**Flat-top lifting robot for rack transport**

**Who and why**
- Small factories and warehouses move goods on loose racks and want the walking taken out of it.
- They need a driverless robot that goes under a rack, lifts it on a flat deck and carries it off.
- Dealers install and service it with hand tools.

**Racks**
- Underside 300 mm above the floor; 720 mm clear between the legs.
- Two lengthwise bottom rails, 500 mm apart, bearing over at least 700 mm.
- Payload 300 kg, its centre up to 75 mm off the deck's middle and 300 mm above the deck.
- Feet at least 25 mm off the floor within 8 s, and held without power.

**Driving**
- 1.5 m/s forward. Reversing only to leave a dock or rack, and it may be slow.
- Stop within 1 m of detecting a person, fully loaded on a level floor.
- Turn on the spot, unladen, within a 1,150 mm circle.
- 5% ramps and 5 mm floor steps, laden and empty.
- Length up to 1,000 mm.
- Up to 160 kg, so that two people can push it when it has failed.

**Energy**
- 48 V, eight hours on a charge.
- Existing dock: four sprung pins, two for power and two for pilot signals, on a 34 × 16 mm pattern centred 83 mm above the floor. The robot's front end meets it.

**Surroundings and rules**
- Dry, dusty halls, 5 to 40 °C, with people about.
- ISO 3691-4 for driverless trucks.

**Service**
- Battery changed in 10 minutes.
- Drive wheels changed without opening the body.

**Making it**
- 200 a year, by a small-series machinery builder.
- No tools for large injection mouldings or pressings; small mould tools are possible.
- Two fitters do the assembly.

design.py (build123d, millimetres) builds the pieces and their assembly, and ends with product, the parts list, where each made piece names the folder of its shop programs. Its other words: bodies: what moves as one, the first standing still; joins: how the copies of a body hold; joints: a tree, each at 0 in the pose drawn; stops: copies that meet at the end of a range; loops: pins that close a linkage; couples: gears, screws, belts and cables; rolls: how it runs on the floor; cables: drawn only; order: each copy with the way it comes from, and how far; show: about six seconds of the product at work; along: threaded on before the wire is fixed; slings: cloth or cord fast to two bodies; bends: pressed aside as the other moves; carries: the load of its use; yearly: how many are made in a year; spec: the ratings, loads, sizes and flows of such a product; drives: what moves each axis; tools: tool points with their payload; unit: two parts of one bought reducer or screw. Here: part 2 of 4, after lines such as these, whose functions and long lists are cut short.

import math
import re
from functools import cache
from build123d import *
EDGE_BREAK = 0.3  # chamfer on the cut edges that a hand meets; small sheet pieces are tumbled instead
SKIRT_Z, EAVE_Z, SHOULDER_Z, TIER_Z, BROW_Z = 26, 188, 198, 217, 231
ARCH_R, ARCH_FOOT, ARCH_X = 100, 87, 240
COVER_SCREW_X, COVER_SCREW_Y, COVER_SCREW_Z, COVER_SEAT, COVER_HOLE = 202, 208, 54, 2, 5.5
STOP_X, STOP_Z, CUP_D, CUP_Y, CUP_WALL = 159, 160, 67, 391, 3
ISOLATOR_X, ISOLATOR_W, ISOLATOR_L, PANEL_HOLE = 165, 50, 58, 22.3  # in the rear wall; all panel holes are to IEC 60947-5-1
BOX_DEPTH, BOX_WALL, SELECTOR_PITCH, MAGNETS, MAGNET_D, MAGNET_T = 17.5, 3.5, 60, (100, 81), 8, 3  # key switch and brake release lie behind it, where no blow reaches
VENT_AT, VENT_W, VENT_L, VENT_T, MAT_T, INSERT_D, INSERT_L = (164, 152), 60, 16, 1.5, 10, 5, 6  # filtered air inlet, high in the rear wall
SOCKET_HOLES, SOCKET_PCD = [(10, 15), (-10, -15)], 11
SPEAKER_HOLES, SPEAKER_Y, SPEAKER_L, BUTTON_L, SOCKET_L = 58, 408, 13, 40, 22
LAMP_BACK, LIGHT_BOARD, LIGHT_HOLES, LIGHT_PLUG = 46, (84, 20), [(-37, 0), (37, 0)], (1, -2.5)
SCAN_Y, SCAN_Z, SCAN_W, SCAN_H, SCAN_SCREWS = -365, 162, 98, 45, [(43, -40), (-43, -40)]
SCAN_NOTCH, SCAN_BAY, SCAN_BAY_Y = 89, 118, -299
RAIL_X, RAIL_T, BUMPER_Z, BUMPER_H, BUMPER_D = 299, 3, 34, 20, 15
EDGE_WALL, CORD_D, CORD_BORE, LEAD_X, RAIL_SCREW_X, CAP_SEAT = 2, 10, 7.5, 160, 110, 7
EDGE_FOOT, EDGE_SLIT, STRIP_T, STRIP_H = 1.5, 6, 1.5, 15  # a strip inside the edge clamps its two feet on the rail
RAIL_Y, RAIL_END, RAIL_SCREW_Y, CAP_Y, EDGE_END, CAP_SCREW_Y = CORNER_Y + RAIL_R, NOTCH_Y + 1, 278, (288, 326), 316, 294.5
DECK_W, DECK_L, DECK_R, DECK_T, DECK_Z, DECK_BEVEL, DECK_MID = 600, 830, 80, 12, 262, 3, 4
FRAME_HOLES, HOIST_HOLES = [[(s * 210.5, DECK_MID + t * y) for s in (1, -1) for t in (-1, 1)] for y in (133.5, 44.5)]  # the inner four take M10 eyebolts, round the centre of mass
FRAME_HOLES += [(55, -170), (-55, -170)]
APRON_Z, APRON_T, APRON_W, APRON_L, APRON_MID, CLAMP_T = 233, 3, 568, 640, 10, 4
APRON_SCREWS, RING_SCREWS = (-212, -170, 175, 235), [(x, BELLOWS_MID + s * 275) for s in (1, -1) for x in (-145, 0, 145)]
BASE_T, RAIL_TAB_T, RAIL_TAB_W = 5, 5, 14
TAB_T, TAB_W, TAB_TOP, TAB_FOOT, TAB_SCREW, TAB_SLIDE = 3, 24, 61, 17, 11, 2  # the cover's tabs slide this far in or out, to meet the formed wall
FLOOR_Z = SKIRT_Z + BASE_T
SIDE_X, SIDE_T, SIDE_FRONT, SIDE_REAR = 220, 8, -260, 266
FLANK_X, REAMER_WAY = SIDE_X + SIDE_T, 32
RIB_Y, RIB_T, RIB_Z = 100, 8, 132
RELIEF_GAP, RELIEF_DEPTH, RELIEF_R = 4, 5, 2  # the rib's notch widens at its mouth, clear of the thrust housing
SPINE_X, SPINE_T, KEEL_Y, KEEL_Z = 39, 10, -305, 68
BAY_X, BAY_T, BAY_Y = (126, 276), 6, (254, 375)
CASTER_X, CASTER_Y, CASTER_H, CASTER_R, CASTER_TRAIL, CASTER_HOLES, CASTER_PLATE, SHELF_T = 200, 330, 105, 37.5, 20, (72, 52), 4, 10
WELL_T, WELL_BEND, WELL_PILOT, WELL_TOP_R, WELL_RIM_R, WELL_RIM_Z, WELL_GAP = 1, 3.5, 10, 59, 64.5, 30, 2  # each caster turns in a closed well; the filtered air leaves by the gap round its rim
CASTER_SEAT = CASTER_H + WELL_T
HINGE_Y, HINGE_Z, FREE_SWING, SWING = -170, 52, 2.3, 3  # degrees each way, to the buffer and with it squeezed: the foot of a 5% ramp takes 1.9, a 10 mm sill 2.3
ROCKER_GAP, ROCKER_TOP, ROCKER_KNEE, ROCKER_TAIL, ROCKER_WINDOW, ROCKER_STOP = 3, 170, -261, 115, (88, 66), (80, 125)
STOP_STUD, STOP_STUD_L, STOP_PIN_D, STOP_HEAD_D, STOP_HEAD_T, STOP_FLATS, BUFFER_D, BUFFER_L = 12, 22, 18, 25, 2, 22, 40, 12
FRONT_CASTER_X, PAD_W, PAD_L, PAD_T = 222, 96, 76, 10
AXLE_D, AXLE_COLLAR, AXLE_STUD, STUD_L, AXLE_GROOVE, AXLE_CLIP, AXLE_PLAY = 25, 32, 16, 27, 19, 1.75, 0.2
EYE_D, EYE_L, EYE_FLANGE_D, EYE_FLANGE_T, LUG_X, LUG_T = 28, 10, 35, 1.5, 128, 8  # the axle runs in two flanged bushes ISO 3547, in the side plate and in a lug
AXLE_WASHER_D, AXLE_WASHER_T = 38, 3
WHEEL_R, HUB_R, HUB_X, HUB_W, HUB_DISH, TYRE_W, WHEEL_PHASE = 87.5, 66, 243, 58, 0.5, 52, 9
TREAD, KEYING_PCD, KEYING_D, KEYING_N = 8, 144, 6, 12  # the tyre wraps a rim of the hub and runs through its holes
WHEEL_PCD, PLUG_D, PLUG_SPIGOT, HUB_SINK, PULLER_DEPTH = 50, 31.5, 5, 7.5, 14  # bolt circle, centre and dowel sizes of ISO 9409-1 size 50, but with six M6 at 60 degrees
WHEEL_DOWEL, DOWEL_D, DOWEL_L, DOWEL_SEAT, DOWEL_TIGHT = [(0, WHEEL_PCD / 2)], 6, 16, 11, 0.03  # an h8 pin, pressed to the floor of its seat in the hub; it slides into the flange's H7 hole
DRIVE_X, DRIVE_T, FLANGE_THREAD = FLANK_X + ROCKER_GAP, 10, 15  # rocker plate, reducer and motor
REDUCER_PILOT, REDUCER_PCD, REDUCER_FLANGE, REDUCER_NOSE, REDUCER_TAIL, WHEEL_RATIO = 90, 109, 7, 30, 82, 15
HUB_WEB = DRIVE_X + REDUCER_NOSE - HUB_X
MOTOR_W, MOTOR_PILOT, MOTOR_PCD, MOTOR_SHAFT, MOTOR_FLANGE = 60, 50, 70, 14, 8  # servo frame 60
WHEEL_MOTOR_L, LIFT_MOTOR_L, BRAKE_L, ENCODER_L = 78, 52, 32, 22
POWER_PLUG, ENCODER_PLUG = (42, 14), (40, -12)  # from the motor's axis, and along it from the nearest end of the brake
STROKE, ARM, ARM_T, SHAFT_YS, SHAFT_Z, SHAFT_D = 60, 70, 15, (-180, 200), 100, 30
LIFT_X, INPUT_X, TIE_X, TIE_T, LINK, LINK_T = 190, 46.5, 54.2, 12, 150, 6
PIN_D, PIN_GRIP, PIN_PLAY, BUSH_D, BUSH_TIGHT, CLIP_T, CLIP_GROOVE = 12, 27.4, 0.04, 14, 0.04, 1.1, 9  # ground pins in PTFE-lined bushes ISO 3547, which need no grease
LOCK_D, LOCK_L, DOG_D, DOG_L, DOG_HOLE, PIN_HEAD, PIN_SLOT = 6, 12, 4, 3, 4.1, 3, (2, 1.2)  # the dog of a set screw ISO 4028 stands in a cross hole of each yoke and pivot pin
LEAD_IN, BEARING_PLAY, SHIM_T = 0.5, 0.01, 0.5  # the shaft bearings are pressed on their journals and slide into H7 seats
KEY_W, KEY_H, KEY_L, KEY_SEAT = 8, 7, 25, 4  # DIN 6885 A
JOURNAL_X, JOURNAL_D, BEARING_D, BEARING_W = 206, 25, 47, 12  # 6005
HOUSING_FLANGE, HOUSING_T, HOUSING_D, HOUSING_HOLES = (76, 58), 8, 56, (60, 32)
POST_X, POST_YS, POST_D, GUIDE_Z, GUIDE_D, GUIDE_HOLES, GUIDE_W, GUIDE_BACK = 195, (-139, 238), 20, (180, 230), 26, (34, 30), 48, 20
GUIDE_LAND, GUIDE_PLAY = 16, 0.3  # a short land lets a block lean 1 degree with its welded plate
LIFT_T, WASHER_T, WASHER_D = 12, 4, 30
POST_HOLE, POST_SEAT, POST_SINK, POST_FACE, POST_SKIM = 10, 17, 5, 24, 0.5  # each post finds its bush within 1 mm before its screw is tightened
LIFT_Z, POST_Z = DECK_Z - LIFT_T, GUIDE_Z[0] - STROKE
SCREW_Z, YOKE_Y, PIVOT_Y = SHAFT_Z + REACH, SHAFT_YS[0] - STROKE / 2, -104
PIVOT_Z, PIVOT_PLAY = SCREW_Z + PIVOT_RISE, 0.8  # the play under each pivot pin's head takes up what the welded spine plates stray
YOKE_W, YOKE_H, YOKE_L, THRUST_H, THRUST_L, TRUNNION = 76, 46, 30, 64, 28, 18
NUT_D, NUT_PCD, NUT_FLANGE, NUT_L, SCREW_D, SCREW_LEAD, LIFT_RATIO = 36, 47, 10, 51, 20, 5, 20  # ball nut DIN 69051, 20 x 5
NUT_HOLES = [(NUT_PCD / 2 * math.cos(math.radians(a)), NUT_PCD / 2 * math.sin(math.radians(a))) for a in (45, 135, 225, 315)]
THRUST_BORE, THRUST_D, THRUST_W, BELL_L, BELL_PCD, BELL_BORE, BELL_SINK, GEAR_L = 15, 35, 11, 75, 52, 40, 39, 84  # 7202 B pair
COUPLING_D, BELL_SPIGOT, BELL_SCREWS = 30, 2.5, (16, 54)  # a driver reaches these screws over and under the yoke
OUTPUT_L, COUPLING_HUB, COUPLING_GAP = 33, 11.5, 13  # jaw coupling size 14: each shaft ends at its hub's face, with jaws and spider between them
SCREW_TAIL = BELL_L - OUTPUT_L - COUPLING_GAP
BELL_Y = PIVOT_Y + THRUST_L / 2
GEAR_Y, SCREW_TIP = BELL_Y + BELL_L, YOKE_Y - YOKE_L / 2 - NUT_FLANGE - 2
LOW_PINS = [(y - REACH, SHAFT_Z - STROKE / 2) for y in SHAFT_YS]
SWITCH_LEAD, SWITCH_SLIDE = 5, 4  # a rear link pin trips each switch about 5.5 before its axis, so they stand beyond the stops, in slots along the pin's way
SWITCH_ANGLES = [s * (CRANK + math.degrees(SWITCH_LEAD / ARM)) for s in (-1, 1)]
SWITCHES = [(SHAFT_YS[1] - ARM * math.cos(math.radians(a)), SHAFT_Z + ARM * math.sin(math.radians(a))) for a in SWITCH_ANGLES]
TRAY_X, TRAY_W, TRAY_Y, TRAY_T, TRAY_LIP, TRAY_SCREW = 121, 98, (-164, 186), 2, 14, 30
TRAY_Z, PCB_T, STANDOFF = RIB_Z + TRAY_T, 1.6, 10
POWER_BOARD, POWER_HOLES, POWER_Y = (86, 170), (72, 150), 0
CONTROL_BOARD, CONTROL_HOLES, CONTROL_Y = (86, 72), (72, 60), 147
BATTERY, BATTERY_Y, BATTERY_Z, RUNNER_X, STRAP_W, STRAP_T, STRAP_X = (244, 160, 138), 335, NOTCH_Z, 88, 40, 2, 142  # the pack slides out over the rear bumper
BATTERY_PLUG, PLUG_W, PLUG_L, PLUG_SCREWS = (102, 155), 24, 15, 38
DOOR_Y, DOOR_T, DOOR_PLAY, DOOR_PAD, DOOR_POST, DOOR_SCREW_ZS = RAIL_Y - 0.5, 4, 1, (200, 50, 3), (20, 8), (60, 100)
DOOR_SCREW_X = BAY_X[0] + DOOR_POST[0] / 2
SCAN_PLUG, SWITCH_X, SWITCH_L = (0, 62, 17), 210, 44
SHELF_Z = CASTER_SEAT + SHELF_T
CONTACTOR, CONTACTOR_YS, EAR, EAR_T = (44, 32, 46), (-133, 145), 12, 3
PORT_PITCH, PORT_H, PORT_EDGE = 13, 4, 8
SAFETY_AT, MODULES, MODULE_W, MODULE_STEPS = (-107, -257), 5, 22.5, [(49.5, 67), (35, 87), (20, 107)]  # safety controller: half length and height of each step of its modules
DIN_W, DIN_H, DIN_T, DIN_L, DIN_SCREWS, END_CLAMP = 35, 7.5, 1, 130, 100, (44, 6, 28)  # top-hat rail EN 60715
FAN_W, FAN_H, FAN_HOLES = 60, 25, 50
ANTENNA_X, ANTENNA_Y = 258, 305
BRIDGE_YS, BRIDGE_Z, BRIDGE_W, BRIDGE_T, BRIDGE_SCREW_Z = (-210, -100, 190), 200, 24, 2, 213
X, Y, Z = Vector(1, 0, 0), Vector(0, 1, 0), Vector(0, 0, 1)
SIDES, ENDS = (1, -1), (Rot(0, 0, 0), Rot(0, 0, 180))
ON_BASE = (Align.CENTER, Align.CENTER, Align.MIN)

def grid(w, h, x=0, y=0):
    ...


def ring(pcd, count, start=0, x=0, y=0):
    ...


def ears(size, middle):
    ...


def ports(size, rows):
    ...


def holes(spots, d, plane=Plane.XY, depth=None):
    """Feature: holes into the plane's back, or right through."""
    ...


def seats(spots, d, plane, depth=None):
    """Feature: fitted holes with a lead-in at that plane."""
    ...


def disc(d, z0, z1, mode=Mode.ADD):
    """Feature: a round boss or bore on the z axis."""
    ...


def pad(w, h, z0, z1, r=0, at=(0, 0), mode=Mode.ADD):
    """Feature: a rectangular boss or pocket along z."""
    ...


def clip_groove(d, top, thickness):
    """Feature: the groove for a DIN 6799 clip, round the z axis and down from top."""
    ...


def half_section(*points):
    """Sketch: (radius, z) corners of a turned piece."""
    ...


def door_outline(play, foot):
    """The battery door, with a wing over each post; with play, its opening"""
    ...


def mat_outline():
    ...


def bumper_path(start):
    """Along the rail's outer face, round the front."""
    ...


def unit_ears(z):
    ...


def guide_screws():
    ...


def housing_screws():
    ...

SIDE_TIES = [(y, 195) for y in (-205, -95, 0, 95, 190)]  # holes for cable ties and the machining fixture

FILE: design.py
def make_side_plate():
    notch = LOW_PINS[0][0] + 17
    with BuildPart() as part:
        with BuildSketch():  # two notches in the top edge lay the upper link pins' clips open
            Polygon((SIDE_FRONT, FLOOR_Z), (BAY_Y[0], FLOOR_Z), (BAY_Y[0], GUIDE_Z[0] - 15), (SIDE_REAR, GUIDE_Z[0] - 3), (SIDE_REAR, APRON_Z),
                    (notch, APRON_Z), (notch, APRON_Z - 30), (SIDE_FRONT, GUIDE_Z[0]), align=None)
            with Locations((LOW_PINS[1][0], APRON_Z)):
                RectangleRounded(52, 120, 10, mode=Mode.SUBTRACT)
            with Locations((0, WHEEL_R)):  # the reducer rises and falls here
                SlotCenterToCenter(18, 126, rotation=90, mode=Mode.SUBTRACT)
            with Locations((0, FLOOR_Z)):
                Rectangle(100, 40, mode=Mode.SUBTRACT)
            with Locations(*[(s * 47.5, 195) for s in SIDES]):
                RectangleRounded(66, 44, 10, mode=Mode.SUBTRACT)
            for spot, angle in zip(SWITCHES, SWITCH_ANGLES):
                with Locations(spot):
                    SlotCenterToCenter(2 * SWITCH_SLIDE, 12.4, rotation=90 - angle, mode=Mode.SUBTRACT)
        extrude(amount=SIDE_T)
        holes([(y, SHAFT_Z) for y in SHAFT_YS], HOUSING_D)
        holes([(HINGE_Y, HINGE_Z)], EYE_D)
        holes([(PIVOT_Y, PIVOT_Z)], REAMER_WAY)  # drill and reamer reach the spine plates' eyes through it
        holes(housing_screws(), 6)
        holes(guide_screws() + SIDE_TIES, 6.6)
        holes([(y, BRIDGE_SCREW_Z) for y in BRIDGE_YS], 4)
        holes([ROCKER_STOP], STOP_STUD)
        holes([(y, -SIDE_T / 2) for y in APRON_SCREWS], 4, Plane((0, APRON_Z, 0), x_dir=X, z_dir=Y), 10)
    return part.part


def make_cross_rib():
    with BuildPart() as part:
        with BuildSketch():
            with Locations((0, FLOOR_Z)):
                Rectangle(2 * SIDE_X, RIB_Z - FLOOR_Z, align=(Align.CENTER, Align.MIN))
            with Locations((0, RIB_Z)):  # the lift actuator swings here, over the encoder leads
                RectangleRounded(2 * SPINE_X - 2, 110, 6, mode=Mode.SUBTRACT)
                RectangleRounded(YOKE_W + 2 * RELIEF_GAP, 2 * RELIEF_DEPTH, RELIEF_R, mode=Mode.SUBTRACT)
            with Locations(*[(s * x, 93) for s in SIDES for x in (92, 172)]):  # cable ways
                RectangleRounded(68, 38, 10, mode=Mode.SUBTRACT)
        extrude(amount=RIB_T)
        holes([(s * TRAY_X + t * TRAY_SCREW, -RIB_T / 2) for s in SIDES for t in SIDES], 4, Plane((0, RIB_Z, 0), x_dir=X, z_dir=Y), 10)
    return part.part


def make_spine_plate():
    end = RIB_Y - RIB_T / 2
    with BuildPart() as part:
        with BuildSketch():
            Polygon((-end, FLOOR_Z), (end, FLOOR_Z), (end, RIB_Z), (PIVOT_Y, PIVOT_Z + 18), (PIVOT_Y, PIVOT_Z - 18), (-end, RIB_Z + 5), align=None)
            with Locations((PIVOT_Y, PIVOT_Z)):
                Circle(18)
            with Locations((12, WHEEL_R)):  # the wheel motor and its leads swing here
                RectangleRounded(100, 86, 12, mode=Mode.SUBTRACT)
        extrude(amount=SPINE_T)
        holes([(PIVOT_Y, PIVOT_Z)], BUSH_D)
    return part.part


def make_keel():
    root = -RIB_Y - RIB_T / 2
    with BuildPart() as part:  # carries the nose back into the spine
        with BuildSketch():
            Polygon((KEEL_Y, FLOOR_Z), (root, FLOOR_Z), (root, KEEL_Z), (SHAFT_YS[0], KEEL_Z), (KEEL_Y, FLOOR_Z + 15), align=None)
        extrude(amount=SPINE_T)
    return part.part


def make_bay_wall():
    with BuildPart() as part:
        pad(BAY_Y[1] - BAY_Y[0], CASTER_SEAT - FLOOR_Z, 0, BAY_T)
    return part.part


def make_bulkhead():
    with BuildPart() as part:
        pad(BAY_X[1] - BAY_X[0] - 2 * BAY_T, CASTER_SEAT - FLOOR_Z, 0, BAY_T)
    return part.part


SHELF_EARS = [(-x, y) for x, y in unit_ears(SHELF_Z)]  # the right shelf is the left one turned over


def make_caster_shelf():
    with BuildPart() as part:
        with BuildSketch() as outline:  # its tongue backs the door post
            x, y = BAY_X[0] + DOOR_POST[0], DOOR_Y - DOOR_POST[1]
            Polygon((BAY_X[0], BAY_Y[0]), (BAY_X[1], BAY_Y[0]), (BAY_X[1], BAY_Y[1]), (x, BAY_Y[1]), (x, y), (BAY_X[0], y), align=None)
            fillet(outline.vertices(), 2)
        extrude(amount=SHELF_T)
        holes(grid(*CASTER_HOLES, CASTER_X, CASTER_Y), 8)
        holes([(STRAP_X, BATTERY_Y), (ANTENNA_X, ANTENNA_Y)], 6)
        holes(SHELF_EARS, 4)
    return part.part


def make_door_post():
    with BuildPart() as part:
        pad(DOOR_POST[0], SHELF_Z - FLOOR_Z, 0, DOOR_POST[1], at=(0, (FLOOR_Z + SHELF_Z) / 2))
        holes([(0, z) for z in DOOR_SCREW_ZS], 6)
    return part.part


def make_battery_runner():
    front, rear = [BATTERY_Y + s * BATTERY[1] / 2 for s in (-1, 1)]
    with BuildPart() as part:  # a ramp leads the pack in, and the nose stops it
        with BuildSketch():
            Polygon((front - 13, FLOOR_Z), (rear - 5, FLOOR_Z), (rear - 5, BATTERY_Z - 2), (rear - 15, BATTERY_Z), (front, BATTERY_Z), (front, BATTERY_Z + 40), (front - 8, BATTERY_Z + 40), (front - 13, BATTERY_Z), align=None)
        extrude(amount=BAY_T)
    return part.part


def make_socket_plate():
    x, z = BATTERY_PLUG
    with BuildPart() as part:
        with BuildSketch() as outline:
            Polygon((BAY_X[0] - 6, CASTER_SEAT - 25), (BAY_X[0] + 26, CASTER_SEAT - 25), (BAY_X[0] + 26, SHELF_Z), (x + 20, z + 27), (x - 20, z + 27), (x - 20, z - 27), align=None)
            fillet(outline.vertices(), 4)
        extrude(amount=BAY_T)
        pad(PLUG_W + 2, PLUG_W + 2, 0, BAY_T, 2, BATTERY_PLUG, Mode.SUBTRACT)
        holes(ring(PLUG_SCREWS, 2, 90, x, z), 4)
    return part.part


def make_rail_tab():
    with BuildPart() as part:
        with BuildSketch() as outline:
            with Locations((0, SKIRT_Z)):
                Rectangle(RAIL_TAB_W, BUMPER_Z + BUMPER_H / 2 - SKIRT_Z, align=(Align.CENTER, Align.MIN))
            fillet(outline.vertices().group_by(Axis.Y)[-1], 3)
        extrude(amount=RAIL_TAB_T)
        holes([(0, BUMPER_Z)], 4)
    return part.part


TAB_LINE = [(FLOOR_Z + TAB_T / 2, -TAB_FOOT), (FLOOR_Z + TAB_T / 2, -TAB_T / 2), (TAB_TOP, -TAB_T / 2)]


def make_cover_tab():
    with BuildPart() as part:  # screwed on, after the rockers
        with BuildSketch(Plane.YZ):
            with BuildLine():
                FilletPolyline(*TAB_LINE, radius=1.5 * TAB_T)
            trace(line_width=TAB_T)
        extrude(amount=TAB_W / 2, both=True)
        holes([(0, COVER_SCREW_Z)], 4)
        holes([(0, -TAB_SCREW)], 4, Plane.XZ)
    return part.part


def make_hinge_lug():
    back, reach = -RIB_Y - RIB_T / 2, EYE_D / 2 + 10
    with BuildPart() as part:  # bored through the side plate's eye, in line with it
        with BuildSketch() as outline:
            Polygon((HINGE_Y - reach, FLOOR_Z), (back, FLOOR_Z), (back, HINGE_Z + reach), (HINGE_Y - reach, HINGE_Z + reach), align=None)
            fillet(outline.vertices().group_by(Axis.Y)[-1].sort_by(Axis.X)[0], 20)
        extrude(amount=LUG_T)
        holes([(HINGE_Y, HINGE_Z)], EYE_D)
    return part.part


# ================================================================ Rockers
def make_rocker():
    heel, toe, seat, belly = -CASTER_Y + PAD_L / 2, -CASTER_Y - PAD_L / 2 + 8, CASTER_SEAT + PAD_T, FLOOR_Z + 6
    stop = Vector(ROCKER_STOP) - Vector(HINGE_Y, HINGE_Z)
    swing = FREE_SWING - math.degrees(0.5 / stop.length)
    with BuildPart() as part:
        with BuildSketch() as outline:
            Polygon((toe, seat), (heel, seat), (heel, CASTER_SEAT + 1), (ROCKER_KNEE, CASTER_SEAT + 1), (ROCKER_KNEE, belly), (-ARCH_FOOT, belly), (-45, SKIRT_Z + 1), (45, SKIRT_Z + 1),
                    (ROCKER_TAIL, 95), (ROCKER_TAIL, ROCKER_TOP), (ROCKER_KNEE, ROCKER_TOP), (toe, seat + 15), align=None)
            fillet([v for v in outline.vertices() if v.X > heel + 1], 12)
            with Locations((SHAFT_YS[0], SHAFT_Z)):  # the front crank's bearing housing stands in this window
                RectangleRounded(*ROCKER_WINDOW, 10, mode=Mode.SUBTRACT)
            with BuildLine(mode=Mode.PRIVATE) as way:  # the ends of this slot stop the swing, on the buffer
                CenterArc((HINGE_Y, HINGE_Z), stop.length, stop.get_angle(X) - swing, 2 * swing)
            SlotArc(way.wire(), BUFFER_D + 1, mode=Mode.SUBTRACT)
        extrude(amount=DRIVE_T)
        chamfer([edge for face in part.faces().filter_by(Plane.XY) for edge in face.outer_wire().edges()], EDGE_BREAK)
        for face, s in ((Plane.XY.offset(DRIVE_T), 1), (Plane.YX, -1)):  # a lead-in on each face, as it serves left and right
            seats([(0, WHEEL_R)[::s]], REDUCER_PILOT, face)
            seats([(HINGE_Y, HINGE_Z)[::s]], AXLE_STUD, face)
        holes(ring(REDUCER_PCD, 8, 22.5, 0, WHEEL_R), 5)
    return part.part


def make_caster_pad():
    with BuildPart() as part:
        pad(PAD_W, PAD_L, 0, PAD_T, 8)
        holes(grid(*CASTER_HOLES), 8)
    return part.part


def well_line(wall=0.0):
    """(radius, z) along the inside of a caster well, from its middle to its rim; with a wall, along its outside."""
    return [(0, -wall), (WELL_TOP_R + wall, -wall), (WELL_RIM_R + wall, CASTER_H - WELL_RIM_Z)]


def make_caster_well():
    with BuildPart() as part:  # the caster's four screws clamp it under the pad or shelf
        with BuildSketch(Plane.XZ) as section:
            Polygon(*well_line(WELL_T), *well_line()[::-1], align=None)
            for wall in (0, WELL_T):
                fillet([v for v in section.vertices() if math.dist((v.X, v.Y), well_line(wall)[1]) < 0.01], WELL_BEND + wall)
        revolve(axis=Axis.Z)
        holes([(0, 0)], WELL_PILOT)
        holes(grid(*CASTER_HOLES), 9)
    return part.part


AXLE_L, AXLE_GRIP, COLLAR_T = DRIVE_X - LUG_X - LUG_T + EYE_L + 2, DRIVE_X - SIDE_X + AXLE_WASHER_T + AXLE_PLAY, ROCKER_GAP - EYE_FLANGE_T - AXLE_PLAY


def make_rocker_axle():
    r, collar, stud = (AXLE_D - PIN_PLAY) / 2, AXLE_COLLAR / 2, AXLE_STUD / 2 - 0.01
    with BuildPart() as part:  # its nut draws the rocker square against the collar; collar and clip take the side plate between them, by the bush's flange and a washer
        revolve(half_section((0, -AXLE_L), (r - 1.5, -AXLE_L), (r, 1.5 - AXLE_L), (r, -COLLAR_T), (collar, -COLLAR_T), (collar, 0), (stud, 0),
                             (stud, STUD_L - 1.5), (stud - 1.5, STUD_L), (0, STUD_L)), Axis.Z)
        clip_groove(AXLE_GROOVE, -AXLE_GRIP, AXLE_CLIP)
    return part.part


def make_axle_washer():
    with BuildPart() as part:  # it sits on the end of the bush
        disc(AXLE_WASHER_D, 0, AXLE_WASHER_T)
        holes([(0, 0)], EYE_D + 0.4)
    return part.part


def make_stop_pin():
    r, head, stud, top = STOP_PIN_D / 2, STOP_HEAD_D / 2, STOP_STUD / 2 - 0.01, BUFFER_L + STOP_HEAD_T
    with BuildPart() as part:  # a nut draws its shoulder against the side plate, and its head keeps the buffer
        revolve(half_section((0, -STOP_STUD_L), (stud - 1.2, -STOP_STUD_L), (stud, 1.2 - STOP_STUD_L), (stud, 0), (r, 0), (r, BUFFER_L), (head, BUFFER_L), (head, top), (0, top)), Axis.Z)
        Box(2 * STOP_HEAD_D, STOP_FLATS, 4 * STOP_STUD_L, mode=Mode.INTERSECT)
    return part.part


# ================================================================ Wheels
RIM = [(HUB_R, TREAD), (WHEEL_R - TREAD - 2, TREAD), (WHEEL_R - TREAD, TREAD + 2)]
RIM += [(r, TYRE_W - z) for r, z in RIM[::-1]]


@cache
def make_hub():
    bore, dish = PLUG_D / 2, HUB_W - HUB_DISH
    with BuildPart() as part:
        revolve(half_section((bore + 0.5, HUB_WEB), (56, HUB_WEB), (56, 0), (HUB_R, 0), *RIM, (HUB_R, HUB_W - 1), (HUB_R - 1, HUB_W), (34, HUB_W), (33.5, dish), (bore, dish), (bore, HUB_WEB + 0.5)), Axis.Z)
        chamfer(part.edges().group_by(Axis.Z)[0].sort_by(SortBy.RADIUS)[0], EDGE_BREAK)  # the tyre covers the outer edge of this face
        with Locations(*[(x, y, HUB_W) for x, y in ring(WHEEL_PCD, 6)]):
            CounterBoreHole(3.3, 5.5, HUB_SINK)
        chamfer([mouth.edge() for mouth in part.faces().filter_by(Plane.XY).sort_by(Axis.Z)[-2].inner_wires()], EDGE_BREAK)
        holes(ring(KEYING_PCD, KEYING_N, 15), KEYING_D)
        holes(ring(WHEEL_PCD, 2, -30), 6, Plane.XY.offset(HUB_W), PULLER_DEPTH)
        seats([spot[::-1] for spot in WHEEL_DOWEL], DOWEL_D - DOWEL_TIGHT, Plane.YX.offset(-HUB_WEB), DOWEL_SEAT)
        holes(WHEEL_DOWEL, DOWEL_D - 0.3, Plane.XY.offset(HUB_WEB + DOWEL_SEAT + 0.6), DOWEL_SEAT)
    return part.part


@cache
def make_tyre():
    with BuildPart() as part:  # polyurethane, 95 Shore A, moulded onto the blasted and primed rim
        with BuildSketch(Plane.XZ) as section:
            Polygon((HUB_R, 0), (WHEEL_R, 4.5), (WHEEL_R, TYRE_W - 4.5), (HUB_R, TYRE_W), *RIM[::-1], align=None)
            fillet(section.vertices().group_by(Axis.X)[-1], 6)
        revolve(axis=Axis.Z)
        with Locations(*[(x, y, TYRE_W / 2) for x, y in ring(KEYING_PCD, KEYING_N, 15)]):
            Cylinder(KEYING_D / 2, TYRE_W - 2 * TREAD)
    return part.part


def make_centre_plug():
    tight, free, top = PLUG_D / 2 + 0.02, PLUG_D / 2 - 0.02, HUB_W - HUB_WEB - HUB_DISH
    with BuildPart() as part:  # pressed into the hub; its spigot centres the wheel in the reducer's flange
        revolve(half_section((0, -PLUG_SPIGOT), (free - 0.8, -PLUG_SPIGOT), (free, 0.8 - PLUG_SPIGOT), (free, 0), (tight, 0.4), (tight, top - 0.5), (tight - 0.5, top), (0, top)), Axis.Z)
    return part.part


# ================================================================ Lift
KEYS = [(s * LIFT_X, 0) for s in SIDES] + [(s * INPUT_X, -90) for s in SIDES]  # place along the shaft, angle round it


def make_crank_shaft():
    shoulder, end, r, seat = JOURNAL_X, JOURNAL_X + BEARING_W, SHAFT_D / 2 - 0.01, JOURNAL_D / 2 + 0.004
    with BuildPart() as part:
        revolve(half_section((0, 0), (r, 0), (r, shoulder - 0.5), (r - 0.5, shoulder), (seat, shoulder), (seat, end - 1), (seat - 1, end), (0, end)), Axis.Z)
        mirror(about=Plane.XY)
        for along, angle in KEYS:
            with BuildSketch(Plane.YZ.rotated((0, 0, angle)).offset(SHAFT_D / 2 - KEY_SEAT)):
                with Locations((0, along)):
                    SlotOverall(KEY_L, KEY_W, rotation=90)
            extrude(amount=KEY_H, mode=Mode.SUBTRACT)
    return part.part


def make_shim():
    with BuildPart() as part:  # picked by thickness, to set the shaft's end play; it lies behind the outer ring, so a trial only slides the housing off
        disc(BEARING_D - 0.3, 0, SHIM_T)
        holes([(0, 0)], BEARING_D - 6)
    return part.part


KEYWAY_TO, ARM_HUB = 18.3, 25

def make_crank_arm():
    with BuildPart() as part:
        with BuildSketch():
            slope = math.asin((ARM_HUB - 15) / ARM)
            a, b = [(x + r * math.sin(slope), r * math.cos(slope)) for x, r in ((0, ARM_HUB), (ARM, 15))]
            with BuildLine():
                Line(a, b)
                ThreePointArc(b, (ARM + 15, 0), (b[0], -b[1]))
                Line((b[0], -b[1]), (a[0], -a[1]))
                ThreePointArc((a[0], -a[1]), (-ARM_HUB, 0), a)
            make_face()
            Rectangle(KEYWAY_TO, KEY_W, align=(Align.MIN, Align.CENTER), mode=Mode.SUBTRACT)
        extrude(amount=ARM_T)
        seats([(0, 0)], SHAFT_D, Plane.XY.offset(ARM_T))
        seats([(ARM, 0)], BUSH_D, Plane.XY.offset(ARM_T))
        holes([(0, ARM_T / 2)], 6, Plane.YZ, ARM_HUB + 1)
    return part.part


HOUSING_L, HOUSING_SEAT = FLANK_X - JOURNAL_X + 1, BEARING_W + SHIM_T + 1


def make_bearing_housing():
    with BuildPart() as part:
        pad(*HOUSING_FLANGE, -HOUSING_T, 0, 8)
        disc(HOUSING_D - 0.04, 0, HOUSING_L)
        disc(BEARING_D + BEARING_PLAY, HOUSING_L - HOUSING_SEAT, HOUSING_L, Mode.SUBTRACT)
        chamfer(part.edges().group_by(Axis.Z)[-1], 2 * LEAD_IN)
        disc(BEARING_D - 6, HOUSING_L - BEARING_W - 4, HOUSING_L, Mode.SUBTRACT)
        holes(grid(*HOUSING_HOLES), 6.6)
    return part.part


def make_link_plate():
    with BuildPart() as part:
        with BuildSketch():
            SlotCenterToCenter(LINK, 26)
        extrude(amount=LINK_T)
        seats([(s * LINK / 2, 0) for s in SIDES], PIN_D, Plane.XY.offset(LINK_T))
    return part.part


def make_tie_rod():
    length = SHAFT_YS[1] - SHAFT_YS[0]
    with BuildPart() as part:
        with BuildSketch():
            SlotCenterToCenter(length, 28)
        extrude(amount=TIE_T)
        seats([(s * length / 2, 0) for s in SIDES], BUSH_D, Plane.XY.offset(TIE_T))
    return part.part


def headed_pin(length):
    r = (PIN_D - PIN_PLAY) / 2
    return half_section((0, PIN_HEAD), (8.5, PIN_HEAD), (9, PIN_HEAD - 0.5), (9, 0), (r, 0), (r, 1 - length), (r - 1, -length), (0, -length))


CLIP_AT, YOKE_PIN_X, PIVOT_PIN_X = PIN_GRIP + 0.2, TIE_X + TIE_T + 0.2, SPINE_X + SPINE_T + PIVOT_PLAY


def make_link_pin():
    with BuildPart() as part:
        revolve(headed_pin(PIN_GRIP + 4.5), Axis.Z)
        clip_groove(CLIP_GROOVE, -CLIP_AT, CLIP_T)
    return part.part


LOCK_X, THRUST_SEAT = YOKE_W / 2 - TRUNNION / 2, BELL_SPIGOT + 2 * THRUST_W + SHIM_T


def trunnion_pin(head_x):
    with BuildPart() as part:  # the cross hole lies in the neutral plane of its bending; the slot in the head lies along it, to turn it under the set screw
        revolve(headed_pin(head_x - YOKE_W / 2 + TRUNNION), Axis.Z)
        holes([(0, LOCK_X - head_x)], DOG_HOLE, Plane.XZ)
        pad(PIN_SLOT[0], 2 * PIN_D, PIN_HEAD - PIN_SLOT[1], PIN_HEAD, mode=Mode.SUBTRACT)
    return part.part


def make_yoke_pin():
    return trunnion_pin(YOKE_PIN_X)


def make_pivot_pin():
    return trunnion_pin(PIVOT_PIN_X)


def trunnion_seats(height):
    """Feature: one reamed hole for the pins of both sides, each with a set screw from above."""
    for s in SIDES:
        seats([(0, 0)], PIN_D, Plane((s * YOKE_W / 2, 0, 0), z_dir=s * X), YOKE_W / 2)
        holes([(0, 0)], LOCK_D, Plane((s * LOCK_X, height / 2, 0), z_dir=Y), height / 2)


def make_nut_yoke():
    with BuildPart() as part:
        pad(YOKE_W, YOKE_H, -YOKE_L / 2, YOKE_L / 2, 2)
        seats([(0, 0)], NUT_D, Plane.XY.offset(YOKE_L / 2))
        holes(NUT_HOLES, 6, Plane.XY.offset(YOKE_L / 2), 13)
        trunnion_seats(YOKE_H)
    return part.part


def make_thrust_housing():
    with BuildPart() as part:
        pad(YOKE_W, THRUST_H, -THRUST_L / 2, THRUST_L / 2, 2)
        holes([(0, 0)], THRUST_D - 6)
        seats([(0, 0)], THRUST_D, Plane.YX.offset(THRUST_L / 2), THRUST_SEAT)
        holes(grid(*BELL_SCREWS), 5.5)
        trunnion_seats(THRUST_H)
    return part.part


def make_coupling_housing():
    lip, spigot, bore = COUPLING_D / 2 + 0.3, THRUST_D / 2 - 0.015, BELL_BORE / 2
    with BuildPart() as part:  # its spigot centres the reducer in the bearings' seat, and nips their outer rings against a picked shim
        revolve(half_section((lip, -BELL_SPIGOT), (spigot - LEAD_IN, -BELL_SPIGOT), (spigot, LEAD_IN - BELL_SPIGOT), (spigot, 0), (32.5, 0), (33, 0.5), (33, BELL_L - 0.5), (32.5, BELL_L),
                             (bore + 0.5, BELL_L), (bore, BELL_L - 0.5), (bore, BELL_L - 4), (bore - 2, BELL_L - 4), (bore - 2, 6), (lip, 6)), Axis.Z)
        holes(grid(*BELL_SCREWS), 5, Plane.XY.offset(14), 14)
        holes(ring(BELL_PCD, 4, 45), 5.5)
        holes(ring(BELL_PCD, 4, 45), 9.5, Plane.XY.offset(BELL_SINK), BELL_SINK)
    return part.part


def make_guide_block():
    height = GUIDE_Z[1] - GUIDE_Z[0]
    with BuildPart() as part:
        pad(SIDE_X - POST_X + GUIDE_BACK, GUIDE_W, 0, height, 2, ((SIDE_X - POST_X - GUIDE_BACK) / 2, 0))
        seats([(0, 0)], GUIDE_D, Plane.XY.offset(height))
        holes(grid(*GUIDE_HOLES, 0, height / 2), 6, Plane.YZ.offset(SIDE_X - POST_X), 14)
    return part.part


def make_guide_bush():
    r, bore, relief, seat, top = GUIDE_D / 2 + 0.025, (POST_D + GUIDE_PLAY) / 2, POST_D / 2 + 1.25, GUIDE_Z[1] - GUIDE_Z[0], LIFT_Z - GUIDE_Z[0]
    with BuildPart() as part:  # oil-filled; the lowered deck rests on its head; the links keep the deck level, so the bush only guides it sideways
        revolve(half_section((relief, 1), (r - 0.8, 1), (r, 1.8), (r, seat), (15.5, seat), (15.5, top - 0.5), (15, top), (bore + 0.5, top), (bore, top - 0.5),
                             (bore, top - GUIDE_LAND), (relief, top - GUIDE_LAND - 2)), Axis.Z)
    return part.part


def make_guide_post():
    length = LIFT_Z + POST_SKIM - POST_Z
    with BuildPart() as part:
        disc(POST_D, 0, length)
        chamfer(part.edges().filter_by(GeomType.CIRCLE), 1)
        disc(8, 0, 16, Mode.SUBTRACT)
        disc(8, length - 16, length, Mode.SUBTRACT)
    return part.part


def make_stop_washer():
    with BuildPart() as part:
        disc(WASHER_D, 0, WASHER_T)
        holes([(0, 0)], 8.5)
    return part.part


def make_lift_frame():
    with BuildPart() as part:
        with BuildSketch() as outline:
            half = [(170, -188), (170, -261), (212, -261), (212, -155), (222, -145), (222, 153), (212, 163), (212, 260)]
            Polygon(*half, *[(-x, y) for x, y in half[::-1]], align=None)
            fillet(outline.vertices(), 6)
            with Locations((0, 35)):
                RectangleRounded(340, 374, 20, mode=Mode.SUBTRACT)
        extrude(amount=LIFT_T)
        holes(FRAME_HOLES, 6)
        holes(HOIST_HOLES, 10)
        holes([(s * POST_X, y) for s in SIDES for y in POST_YS], POST_FACE, Plane.XY.offset(POST_SKIM), POST_SKIM)  # faced in one set-up after welding, so the posts stand parallel
        with Locations(*[(s * POST_X, y, LIFT_T) for s in SIDES for y in POST_YS]):
            CounterBoreHole(POST_HOLE / 2, POST_SEAT / 2, POST_SINK)
    return part.part


def make_lift_lug():
    with BuildPart() as part:
        with BuildSketch():
            Circle(15)
            Rectangle(30, LIFT_Z - LOW_PINS[0][1] - LINK, align=(Align.CENTER, Align.MIN))
        extrude(amount=ARM_T)
        holes([(0, 0)], BUSH_D)
    return part.part


# ================================================================ Trays and boards
def tray_holes(power):
    """Diameter and places: screws into the ribs, clinch stand-offs, clinch nuts."""
    board = grid(*POWER_HOLES, 0, POWER_Y) + [(s * POWER_HOLES[0] / 2, POWER_Y) for s in SIDES] if power else grid(*CONTROL_HOLES, 0, CONTROL_Y)
    nuts = [spot for y in CONTACTOR_YS for spot in ears(CONTACTOR, (0, y))] if power else [(0, y) for _, y in unit_ears(TRAY_Z)]
    return {4.5: grid(2 * TRAY_SCREW, 2 * RIB_Y), 4.2: board, 5.4: nuts}


TRAY_LINE = [(s * (TRAY_W - TRAY_T) / 2, z) for s, z in ((-1, TRAY_LIP), (-1, TRAY_T / 2), (1, TRAY_T / 2), (1, TRAY_LIP))]


def tray(power):
    with BuildPart() as part:
        with BuildSketch(Plane.XZ.offset(-TRAY_Y[1])):
            with BuildLine():
                FilletPolyline(*TRAY_LINE, radius=1.5 * TRAY_T)
            trace(line_width=TRAY_T)
        extrude(amount=TRAY_Y[1] - TRAY_Y[0], dir=-Y)
        for d, spots in tray_holes(power).items():
            holes(spots, d)
    return part.part


def make_power_tray():
    return tray(True)


def make_control_tray():
    return tray(False)


BRIDGE_LINE = [(s * (SIDE_X - BRIDGE_T / 2), z) for s, z in ((-1, BRIDGE_SCREW_Z + 8), (-1, BRIDGE_Z + BRIDGE_T / 2), (1, BRIDGE_Z + BRIDGE_T / 2), (1, BRIDGE_SCREW_Z + 8))]


def make_cable_bridge():
    with BuildPart() as part:  # the harness is tied to its slots, clear of the lift; a key reaches the pins' set screws through them
        with BuildSketch(Plane.XZ):
            with BuildLine():
                FilletPolyline(*BRIDGE_LINE, radius=1.5 * BRIDGE_T)
            trace(line_width=BRIDGE_T)
        extrude(amount=BRIDGE_W / 2, both=True)
        with BuildSketch():
            with GridLocations(20, 0, 20, 1):
                SlotOverall(14, 6, rotation=90)
        extrude(amount=DECK_Z, mode=Mode.SUBTRACT)
        holes([(0, BRIDGE_SCREW_Z)], 4.5, Plane.YZ)
    return part.part


STRAP_HALF = [(BATTERY[0] / 2 + 3, BATTERY_Z + BATTERY[2] + 0.5 + STRAP_T / 2), (BATTERY[0] / 2 + 3, SHELF_Z + STRAP_T / 2), (STRAP_X + 12, SHELF_Z + STRAP_T / 2)]
STRAP_LINE = [(-x, z) for x, z in STRAP_HALF[::-1]] + STRAP_HALF


def make_battery_strap():
    with BuildPart() as part:
        with BuildSketch(Plane.XZ):
            with BuildLine():
                FilletPolyline(*STRAP_LINE, radius=1.5 * STRAP_T)
            trace(line_width=STRAP_T)
        extrude(amount=STRAP_W / 2, both=True)
        holes([(s * STRAP_X, 0) for s in SIDES], 6.6)
    return part.part


DOOR_SCREWS = [(s * DOOR_SCREW_X, z) for s in SIDES for z in DOOR_SCREW_ZS]


def make_battery_door():
    with BuildPart() as part:  # guards the pack, and leads a blow from behind into the frame
        extrude(door_outline(0, BATTERY_Z), amount=DOOR_T)
        holes(DOOR_SCREWS, 6.6)
    return part.part


def make_door_pad():
    with BuildPart() as part:  # squeezed by a third, it holds the pack on its stops and in its socket
        pad(*DOOR_PAD[:2], 0, DOOR_PAD[2], 5)
    return part.part


def board(size, spots):
    with BuildPart() as part:
        pad(*size, 0, PCB_T)
        holes(spots, 3.2)
    return part.part


def make_light_board():
    return board(LIGHT_BOARD, LIGHT_HOLES)


def make_power_board():
    return board(POWER_BOARD, [(x, y - POWER_Y) for x, y in tray_holes(True)[4.2]])


def make_control_board():
    return board(CONTROL_BOARD, grid(*CONTROL_HOLES))


# ================================================================ Bought units
def keyed(d, z0, z1, mode=Mode.ADD):
    """Feature: a shaft with its parallel key, or the bore that takes them."""
    play = 0.02 * (mode == Mode.SUBTRACT)
    disc(d + play, z0, z1, mode)
    pad(4 + 10 * play, (5 if d > 12 else 4) + play, z0, z1, at=(d / 2, 0), mode=mode)


def motor_body(z0, z1):
    """Feature: a length of servo frame, its corners cut back for the screws."""
    with BuildSketch(Plane.XY.offset(z0)) as section:
        Rectangle(MOTOR_W, MOTOR_W)
        with GridLocations(MOTOR_W, MOTOR_W, 2, 2):
            RectangleRounded(21, 21, 5, mode=Mode.SUBTRACT)
    extrude(section.sketch, amount=z1 - z0)


def make_motor_stator(length):
    with BuildPart() as part:
        pad(MOTOR_W, MOTOR_W, -MOTOR_FLANGE, 0, 4)
        motor_body(-length, -MOTOR_FLANGE)
        disc(MOTOR_PILOT - 0.03, 0, 3)
        pad(14, 20, POWER_PLUG[1] - 10 - length, POWER_PLUG[1] + 10 - length, 2, (POWER_PLUG[0] - 7, 0))  # gland of the fixed lead for phases and brake
        holes([(0, 0)], 17.1)
        disc(31, 6 - length, -12, Mode.SUBTRACT)
        holes(ring(MOTOR_PCD, 4, 45), 5.5)
    return part.part


def make_motor_rotor(length):
    with BuildPart() as part:
        disc(17, -length - BRAKE_L - 10, 4)
        disc(30, 6.1 - length, -12.1)
        disc(44, -length - 8, -length - 4)  # brake disc
        keyed(MOTOR_SHAFT, 4, 30)
    return part.part


def make_motor_brake():
    with BuildPart() as part:
        motor_body(-BRAKE_L, 0)
        holes([(0, 0)], 17.1)
        disc(46, -8.3, 0, Mode.SUBTRACT)
    return part.part


def make_motor_encoder():
    with BuildPart() as part:
        motor_body(-ENCODER_L, 0)
        pad(12, 16, ENCODER_PLUG[1] - 7, ENCODER_PLUG[1] + 7, 2, (ENCODER_PLUG[0] - 6, 0))
        disc(17.4, -11, 0, Mode.SUBTRACT)
    return part.part


def motor_seat(z):
    """Feature: a reducer's motor flange, facing -z, with the room for its sun shaft."""
    disc(MOTOR_PILOT, z, z + 3.5, Mode.SUBTRACT)
    disc(26.1, z, z + 40.1, Mode.SUBTRACT)
    disc(12.2, z, -12, Mode.SUBTRACT)
    holes(ring(MOTOR_PCD, 4, 45), 5, Plane.XY.offset(z + 12), 12)


def make_wheel_reducer():
    with BuildPart() as part:
        disc(118, -REDUCER_FLANGE, 0)
        disc(REDUCER_PILOT - 0.03, 0, DRIVE_T)
        disc(85, DRIVE_T, 23)
        disc(89, -50, -REDUCER_FLANGE)
        disc(70, -62, -50)
        pad(62, 62, -REDUCER_TAIL, -62, 4)
        disc(63.1, 4, 23, Mode.SUBTRACT)
        disc(74.1, -12.05, 12.05, Mode.SUBTRACT)
        motor_seat(-REDUCER_TAIL)
        holes(ring(REDUCER_PCD, 8, 22.5), 5.5)
    return part.part


def make_wheel_flange():
    with BuildPart() as part:  # the planet carrier, in the reducer's own taper bearings
        disc(74, -12, 12)
        disc(63, 12, REDUCER_NOSE)
        disc(PLUG_D, REDUCER_NOSE - PLUG_SPIGOT - 1, REDUCER_NOSE, Mode.SUBTRACT)
        holes(ring(WHEEL_PCD, 6), 6, Plane.XY.offset(REDUCER_NOSE), FLANGE_THREAD)
        holes(WHEEL_DOWEL, DOWEL_D, Plane.XY.offset(REDUCER_NOSE), 8)
    return part.part


def make_sun_shaft(length):
    with BuildPart() as part:
        disc(26, 4, 40)
        disc(12, 40, length)
        keyed(MOTOR_SHAFT, 4, 31, Mode.SUBTRACT)
    return part.part


def make_lift_reducer():
    with BuildPart() as part:
        disc(BELL_BORE - 0.03, 0, 3)
        disc(60, 22 - GEAR_L, 0)
        pad(MOTOR_W, MOTOR_W, -GEAR_L, 22 - GEAR_L, 4)
        disc(17.1, -12, 3, Mode.SUBTRACT)
        disc(34.1, -30.05, -11.95, Mode.SUBTRACT)
        motor_seat(-GEAR_L)
        holes(ring(BELL_PCD, 4, 45), 5, Plane.XY, 11)
    return part.part


def make_lift_output():
    with BuildPart() as part:
        disc(34, -30, -12)
        disc(17, -12, 16)
        keyed(MOTOR_SHAFT, 16, OUTPUT_L)
    return part.part


def make_coupling():
    near, far = OUTPUT_L, OUTPUT_L + COUPLING_GAP
    with BuildPart() as part:
        disc(COUPLING_D, near - COUPLING_HUB, far + COUPLING_HUB)
        keyed(MOTOR_SHAFT, near - COUPLING_HUB, near + 1.5, Mode.SUBTRACT)
        keyed(10, far - 1.5, far + COUPLING_HUB, Mode.SUBTRACT)
        holes([(0, 0)], 8)
    return part.part


SCREW_L = BELL_Y - SCREW_TIP


def make_ball_screw():
    with BuildPart() as part:
        disc(SCREW_D, THRUST_SEAT - SHIM_T, SCREW_L)
        disc(26, THRUST_L, THRUST_L + 4)
        disc(THRUST_BORE, -12, THRUST_SEAT)
        disc(12.5, COUPLING_HUB - SCREW_TAIL, -12)
        keyed(10, -SCREW_TAIL, COUPLING_HUB - SCREW_TAIL)
        disc(8, SCREW_L - 16, SCREW_L, Mode.SUBTRACT)
    return part.part


def make_ball_nut():
    with BuildPart() as part:
        with BuildSketch():
            Circle(29)
            Rectangle(60, 44, mode=Mode.INTERSECT)
        extrude(amount=NUT_FLANGE)
        disc(NUT_D - 0.03, NUT_FLANGE - NUT_L, 0)
        holes([(0, 0)], SCREW_D + 0.1)
        holes(NUT_HOLES + ring(NUT_PCD, 2), 6.6)
    return part.part


def make_ring(bore, outside, width):
    with BuildPart() as part:
        disc(outside, 0, width)
        holes([(0, 0)], bore)
    return part.part


def make_bush(length):
    with BuildPart() as part:
        disc(BUSH_D + BUSH_TIGHT, 0, length)
        chamfer(part.edges().filter_by(GeomType.CIRCLE), 0.4)
        holes([(0, 0)], PIN_D)
    return part.part


def make_rocker_bush():
    with BuildPart() as part:
        disc(EYE_D + BUSH_TIGHT, -EYE_L, 0)
        chamfer(part.edges().group_by(Axis.Z)[0], LEAD_IN)
        disc(EYE_FLANGE_D, 0, EYE_FLANGE_T)
        seats([(0, 0)], AXLE_D, Plane.XY.offset(EYE_FLANGE_T))
    return part.part


def make_locknut():
    with BuildPart() as part:
        disc(25, 0, 5)
        holes([(0, 0)], THRUST_BORE)
        chamfer(part.edges().group_by(Axis.Z)[0].sort_by(SortBy.RADIUS)[-1], 2)
        with PolarLocations(12.5, 4):
            Box(4, 4, 12, mode=Mode.SUBTRACT)
    return part.part


def make_key():
    with BuildPart() as part:
        with BuildSketch():
            SlotOverall(KEY_L - 0.1, KEY_W - 0.02)
        extrude(amount=KEY_H)
    return part.part


def make_caster_plate():
    with BuildPart() as part:
        pad(92, 72, CASTER_H - CASTER_PLATE, CASTER_H, 8)
        disc(62, 91, CASTER_H)
        disc(40.1, 91, 95, Mode.SUBTRACT)
        disc(50.1, 94.95, 100, Mode.SUBTRACT)
        holes(grid(*CASTER_HOLES), 9)
    return part.part


def make_caster_fork():
    with BuildPart() as part:
        disc(50, 95, 100)
        disc(40, 90, 95)
        disc(58, 82, 90.5)
        with BuildSketch(Plane.YZ):
            Polygon((-24, 83), (CASTER_TRAIL - 12, CASTER_R - 4), (CASTER_TRAIL + 12, CASTER_R), (26, 83), align=None)
            with Locations((CASTER_TRAIL, CASTER_R)):
                Circle(14)
        extrude(amount=6, both=True)
        with Locations(Plane.YZ * Pos(CASTER_TRAIL, CASTER_R)):
            Cylinder(6, 50)
            with Locations((0, 0, 23.6), (0, 0, -23.6)):
                Cylinder(10, 3)
    return part.part


def make_caster_wheel():
    with BuildPart() as part:
        disc(2 * CASTER_R, 6.1, 26)
        fillet(part.edges().filter_by(GeomType.CIRCLE), 3)
        disc(44, 22, 26, Mode.SUBTRACT)
        holes([(0, 0)], 12.1)
    return part.part


def make_scanner():
    with BuildPart() as part:
        pad(SCAN_W, SCAN_W, 0, SCAN_H, 4)
        chamfer(part.edges().group_by(Axis.Z)[-1], 1.5)
        pad(SCAN_NOTCH - 2, 12, 7, SCAN_H - 1.5, 2, (0, 1 - SCAN_W / 2))
        pad(50, 16, SCAN_PLUG[2] - 13, SCAN_PLUG[2] + 13, 3, (0, SCAN_PLUG[1] - 8))  # system plug
        with BuildSketch(Plane.XZ.offset(SCAN_W / 2 + 5)):
            with Locations((0, 22)):
                RectangleRounded(32, 15, 2)
            with Locations((-32, 19)):
                Circle(5)
            with Locations((30.5, 22)):
                RectangleRounded(22, 26, 1.5)
                RectangleRounded(19, 24, 1, mode=Mode.SUBTRACT)
        extrude(amount=-1, mode=Mode.SUBTRACT)
        with Locations(*[(x, y, SCAN_H) for x, y in SCAN_SCREWS]):
            CounterBoreHole(2.25, 3.8, 5)
    return part.part


def make_scanner_window():
    with BuildPart() as part:  # a bowl on a collar, under a cap
        with BuildSketch(Plane.XZ):
            with BuildLine():
                Polyline((43, 32), (44.5, 32), (44.5, 41), (42.5, 43), (0, 43), (0, 0), (37, 0), (37, 3), (34.5, 4))
                ThreePointArc((34.5, 4), (40.5, 17), (43, 32))
            make_face()
        revolve(axis=Axis.Z)
    return part.part


def make_scanner_display():
    with BuildPart() as part:
        pad(32, 15, 0, 1, 2)
    return part.part


def make_scanner_foot():
    with BuildPart() as part:
        pad(SCAN_NOTCH - 2, 5, 0, 7, at=(0, -2.5 - SCAN_W / 2))
    return part.part


def switch_body():
    """Feature: threaded barrel and contacts of a 22 mm one-piece switch; the panel's face is z = 0."""
    disc(22, -16, 0)
    pad(14, 16, -BUTTON_L, -16, 2)


def make_stop_switch():
    with BuildPart() as part:
        disc(60, 0, 1)
        disc(30, 1, 12)
        switch_body()
    return part.part


def make_stop_head():
    with BuildPart() as part:
        revolve(half_section((0, 12), (13, 12), (13, 15), (20.5, 16), (20.5, 25), (18.5, 27.5), (14, 28), (13.5, 27.5), (12.5, 27.5), (12, 28.2), (0, 28.6)), Axis.Z)
        with Locations((0, 0, 21)):
            with PolarLocations(21.4, 20):
                Cylinder(1.6, 14, mode=Mode.SUBTRACT)
    return part.part


def make_selector():  # key switch and brake release
    with BuildPart() as part:
        disc(30, 0, 3)
        pad(6, 24, 3, 11, 2)
        switch_body()
    return part.part


def make_isolator():
    with BuildPart() as part:
        pad(ISOLATOR_W, ISOLATOR_W, -ISOLATOR_L, -CUP_WALL, 5)
        disc(22, -CUP_WALL, 12)
        pad(6, 21, 12, 27, 2)
    return part.part


def make_service_socket():
    with BuildPart() as part:
        pad(30, 38, 0, 2, 3)
        disc(27, 2, 12)
        disc(23.6, -SOCKET_L, 0)
        disc(23, 6, 12, Mode.SUBTRACT)
        disc(20.5, 6, 11.5)
        holes(ring(SOCKET_PCD, 3, 60), 3.5, Plane.XY.offset(12), 10)
        holes(SOCKET_HOLES, 3.2)
    return part.part


def make_speaker():
    with BuildPart() as part:
        pad(68, 80, 0, 2, 5)
        revolve(half_section((0, 2), (28, 2), (20, 7), (16, 7), (16, SPEAKER_L), (0, SPEAKER_L)), Axis.Z)
        revolve(half_section((0, 0), (26, 0), (8, 6), (0, 6)), Axis.Z, mode=Mode.SUBTRACT)
        holes(grid(SPEAKER_HOLES, SPEAKER_HOLES + 12), 3.2)
    return part.part


def make_unit(size, rows):
    """A cased electrical unit with two ears, and its plugs on the lid."""
    with BuildPart() as part:
        pad(size[0], size[1], 0, size[2], 3)
        chamfer(part.edges().group_by(Axis.Z)[-1], 1)
        pad(min(size[0] - 16, 40), size[1] + 2 * EAR, 0, EAR_T, 3)
        if size[0] > 70:  # cooling fins
            with Locations((0, 0, size[2])):
                with GridLocations(8, 0, int(size[0] / 8) - 2, 1):
                    Box(4, size[1] - 30, 10, mode=Mode.SUBTRACT)
        with BuildSketch(Plane.XY.offset(size[2])):
            with Locations(*ports(size, rows)):
                Rectangle(PORT_PITCH - 3, 9)
                Rectangle(3, 6, align=(Align.CENTER, Align.MIN))  # key
        extrude(amount=PORT_H)
        holes(ears(size, (0, 0)), 4.5)
    return part.part


def make_din_rail():
    with BuildPart() as part:
        pad(DIN_W, DIN_L, -DIN_T, 0)
        pad(DIN_W - 8, DIN_L, -DIN_H, 0)
        pad(DIN_W - 8 - 2 * DIN_T, DIN_L, DIN_T - DIN_H, 0, mode=Mode.SUBTRACT)
        holes([(0, s * DIN_SCREWS / 2) for s in SIDES], 4.5)
    return part.part


def din_foot(width, length):
    """Feature: a foot whose two hooks catch under the rail's flanges; the rail's face is z = 0."""
    pad(width, length, -3, 0)
    pad(DIN_W + 0.1, length, -DIN_T - 0.05, 0, mode=Mode.SUBTRACT)
    pad(DIN_W - 1.2, length, -3, 0, mode=Mode.SUBTRACT)


MODULE_YS = [(k - MODULES // 2) * MODULE_W for k in range(MODULES)]
TERMINALS = [(s * (half - PORT_EDGE), y, z) for y in MODULE_YS for s in SIDES for half, z in MODULE_STEPS[:2]]


def make_safety_controller():
    half, top = MODULE_STEPS[-1]
    with BuildPart() as part:  # from the front: processor with Ethernet, three modules of inputs and outputs, speed monitor; each has four plugs on its shoulders
        din_foot(2 * MODULE_STEPS[0][0], MODULES * MODULE_W)
        for reach, height in MODULE_STEPS:
            pad(2 * reach, MODULES * MODULE_W, 0, height)
        for y in MODULE_YS[1:]:
            pad(2 * half, 0.6, top - 2, top, at=(0, y - MODULE_W / 2), mode=Mode.SUBTRACT)
        with Locations(*TERMINALS):
            Box(9, MODULE_W - 3, PORT_H, align=ON_BASE)
    return part.part


def make_end_clamp():
    with BuildPart() as part:
        din_foot(*END_CLAMP[:2])
        pad(*END_CLAMP[:2], 0, END_CLAMP[2])
        chamfer(part.edges().filter_by(Axis.Y).group_by(Axis.Z)[-1], 10)
    return part.part


def make_battery():
    with BuildPart() as part:
        pad(*BATTERY[:2], 0, BATTERY[2], 6)
        chamfer(part.edges().group_by(Axis.Z)[-1], 4)
        with Locations((BATTERY_PLUG[0], -BATTERY[1] / 2, BATTERY_PLUG[1] - BATTERY_Z)):  # inlet for the drawer connector
            Box(PLUG_W + 0.4, 18, PLUG_W + 0.4, mode=Mode.SUBTRACT)
        with Locations((0, BATTERY[1] / 2, BATTERY[2] - 35)):  # recessed grip
            Box(90, 24, 24, mode=Mode.SUBTRACT)
            with Locations((0, -8, 10)):
                Box(90, 8, 24, mode=Mode.SUBTRACT)
    return part.part


def make_battery_socket():
    with BuildPart() as part:
        pad(PLUG_W, PLUG_W, -BAY_T - 9, PLUG_L, 3)
        chamfer(part.edges().group_by(Axis.Z)[0], 2)
        pad(PLUG_W + 6, PLUG_SCREWS + 12, 0, EAR_T, 3)
        holes(ring(PLUG_SCREWS, 2, 90), 4.5)
    return part.part


def make_fan():
    with BuildPart() as part:
        pad(FAN_W, FAN_W, 0, FAN_H, 4)
        holes([(0, 0)], FAN_W - 3)
        disc(26, 2, FAN_H)
        with Locations((0, 0, FAN_H / 2)):
            with PolarLocations(20.5, 7):
                Box(17, 1.2, 18, rotation=(35, 0, 0))
        holes(grid(FAN_HOLES, FAN_HOLES), 4.5)
    return part.part


def make_antenna():
    with BuildPart() as part:
        revolve(half_section((0, -7), (3, -7), (3, 0), (9, 0), (9, 14), (6, 18), (4.5, 68), (0, 70)), Axis.Z)
    return part.part


CORD_OUT = RAIL_T + EDGE_FOOT + STRIP_T + CORD_D / 2


def make_bumper_switch():
    with BuildPart() as part:
        with BuildSketch(Plane.XZ.offset(EDGE_END)):
            with Locations((RAIL_X + CORD_OUT, 0)):
                Circle(CORD_D / 2)
                Circle(CORD_BORE / 2, mode=Mode.SUBTRACT)
        sweep(path=bumper_path(EDGE_END))
    return part.part


def make_grommet():
    with BuildPart() as part:
        revolve(half_section((2.1, -1.5), (5.5, -1.5), (5.5, 0), (4, 0), (4, RAIL_T), (4.7, RAIL_T), (3.6, RAIL_T + 1.5), (2.1, RAIL_T + 1.5)), Axis.Z)
    return part.part


def make_fan_guard():
    with BuildPart() as part:
        with BuildSketch():
            RectangleRounded(FAN_W, FAN_W, 4)
            with GridLocations(6, 0, 7, 1):
                SlotOverall(FAN_HOLES, 4.5, rotation=90, mode=Mode.SUBTRACT)
        extrude(amount=1)
        holes(grid(FAN_HOLES, FAN_HOLES), 4.5)
    return part.part


def make_filter_mat():
    with BuildPart() as part:
        extrude(mat_outline(), amount=-MAT_T)
    return part.part


def make_lift_switch():
    with BuildPart() as part:
        disc(12, 0, 36)
        disc(9, 36, SWITCH_L)
    return part.part


# ================================================================ Standard parts
KEY_SIZE = {3: 2.5, 4: 3, 5: 4, 6: 5, 8: 6}


def hex_socket(across, top, depth):
    with BuildSketch(Plane.XY.offset(top)) as hexagon:
        RegularPolygon(across / 2, 6, major_radius=False)
    extrude(hexagon.sketch, amount=-depth, mode=Mode.SUBTRACT)


def make_cap_screw(d, length):
    with BuildPart() as part:
        disc({3: 5.5, 4: 7, 5: 8.5, 6: 10, 8: 13}[d], 0, d)
        chamfer(part.edges().group_by(Axis.Z)[-1], d / 10)
        disc(d, -length, 0)
        hex_socket(KEY_SIZE[d], d, 0.55 * d)
    return part.part


def make_button_screw(d, length):
    r, h = {3: (2.85, 1.65), 4: (3.8, 2.2), 6: (5.25, 3.3), 8: (7, 4.4)}[d]
    with BuildPart() as part:
        revolve(half_section((0, -length), (d / 2, -length), (d / 2, 0), (r, 0), (r, 0.15 * h), (0.85 * r, 0.55 * h), (0.48 * r, h), (0, h)), Axis.Z)
        hex_socket(0.625 * d, h, 0.6 * h)
    return part.part


def make_set_screw(d, length):
    with BuildPart() as part:
        disc(d, -length, 0)
        chamfer(part.edges().group_by(Axis.Z)[0], 0.6)
        hex_socket(d / 2, 0, 3.9)
    return part.part


def make_dog_screw():
    with BuildPart() as part:
        add(make_set_screw(LOCK_D, LOCK_L - DOG_L))
        disc(DOG_D, -LOCK_L, DOG_L - LOCK_L)
    return part.part


def make_tapping_screw():
    with BuildPart() as part:
        revolve(half_section((0, -9.5), (0.3, -9.5), (1.45, -7.2), (1.45, 0), (2.75, 0), (2.75, 1.4), (1.8, 2.4), (0, 2.4)), Axis.Z)
        pad(2.8, 0.6, 1.1, 2.4, mode=Mode.SUBTRACT)
        pad(0.6, 2.8, 1.1, 2.4, mode=Mode.SUBTRACT)
    return part.part


def make_nut(d, across, height):
    with BuildPart() as part:
        with BuildSketch():
            RegularPolygon(across / 2, 6, major_radius=False)
            Circle(d / 2, mode=Mode.SUBTRACT)
        extrude(amount=height)
    return part.part


def make_dowel(d, length):
    with BuildPart() as part:
        disc(d, 0, length)
        chamfer(part.edges().filter_by(GeomType.CIRCLE), d / 10)
    return part.part

def make_magnet():
    with BuildPart() as part:
        disc(MAGNET_D, 0, MAGNET_T)
    return part.part


def make_clip(groove, outside, thickness, mouth):
    with BuildPart() as part:
        disc(outside, 0, thickness)
        holes([(0, 0)], groove)
        pad(outside, mouth, 0, thickness, at=(outside / 2, 0), mode=Mode.SUBTRACT)
    return part.part


def make_clinch_nut():
    with BuildPart() as part:
        disc(7.9, 0, 2)
        disc(5.4, -0.9, 0)
        holes([(0, 0)], 4)
    return part.part


def make_insert():
    with BuildPart() as part:
        disc(INSERT_D, -INSERT_L, 0)
        holes([(0, 0)], 4)
    return part.part


# ================================================================ Places
def at(origin, z_dir=Z, x_dir=None):
    return Location(Plane(origin, x_dir=x_dir or (Y if abs(z_dir.X) > 0.9 else X), z_dir=z_dir))


def lengthwise(x, thickness, y=0, z=0, x_dir=Y):
    """An upright plate on each side, its inner face x from the middle."""
    return [at((start, y, z), X, x_dir) for start in (x, -x - thickness)]
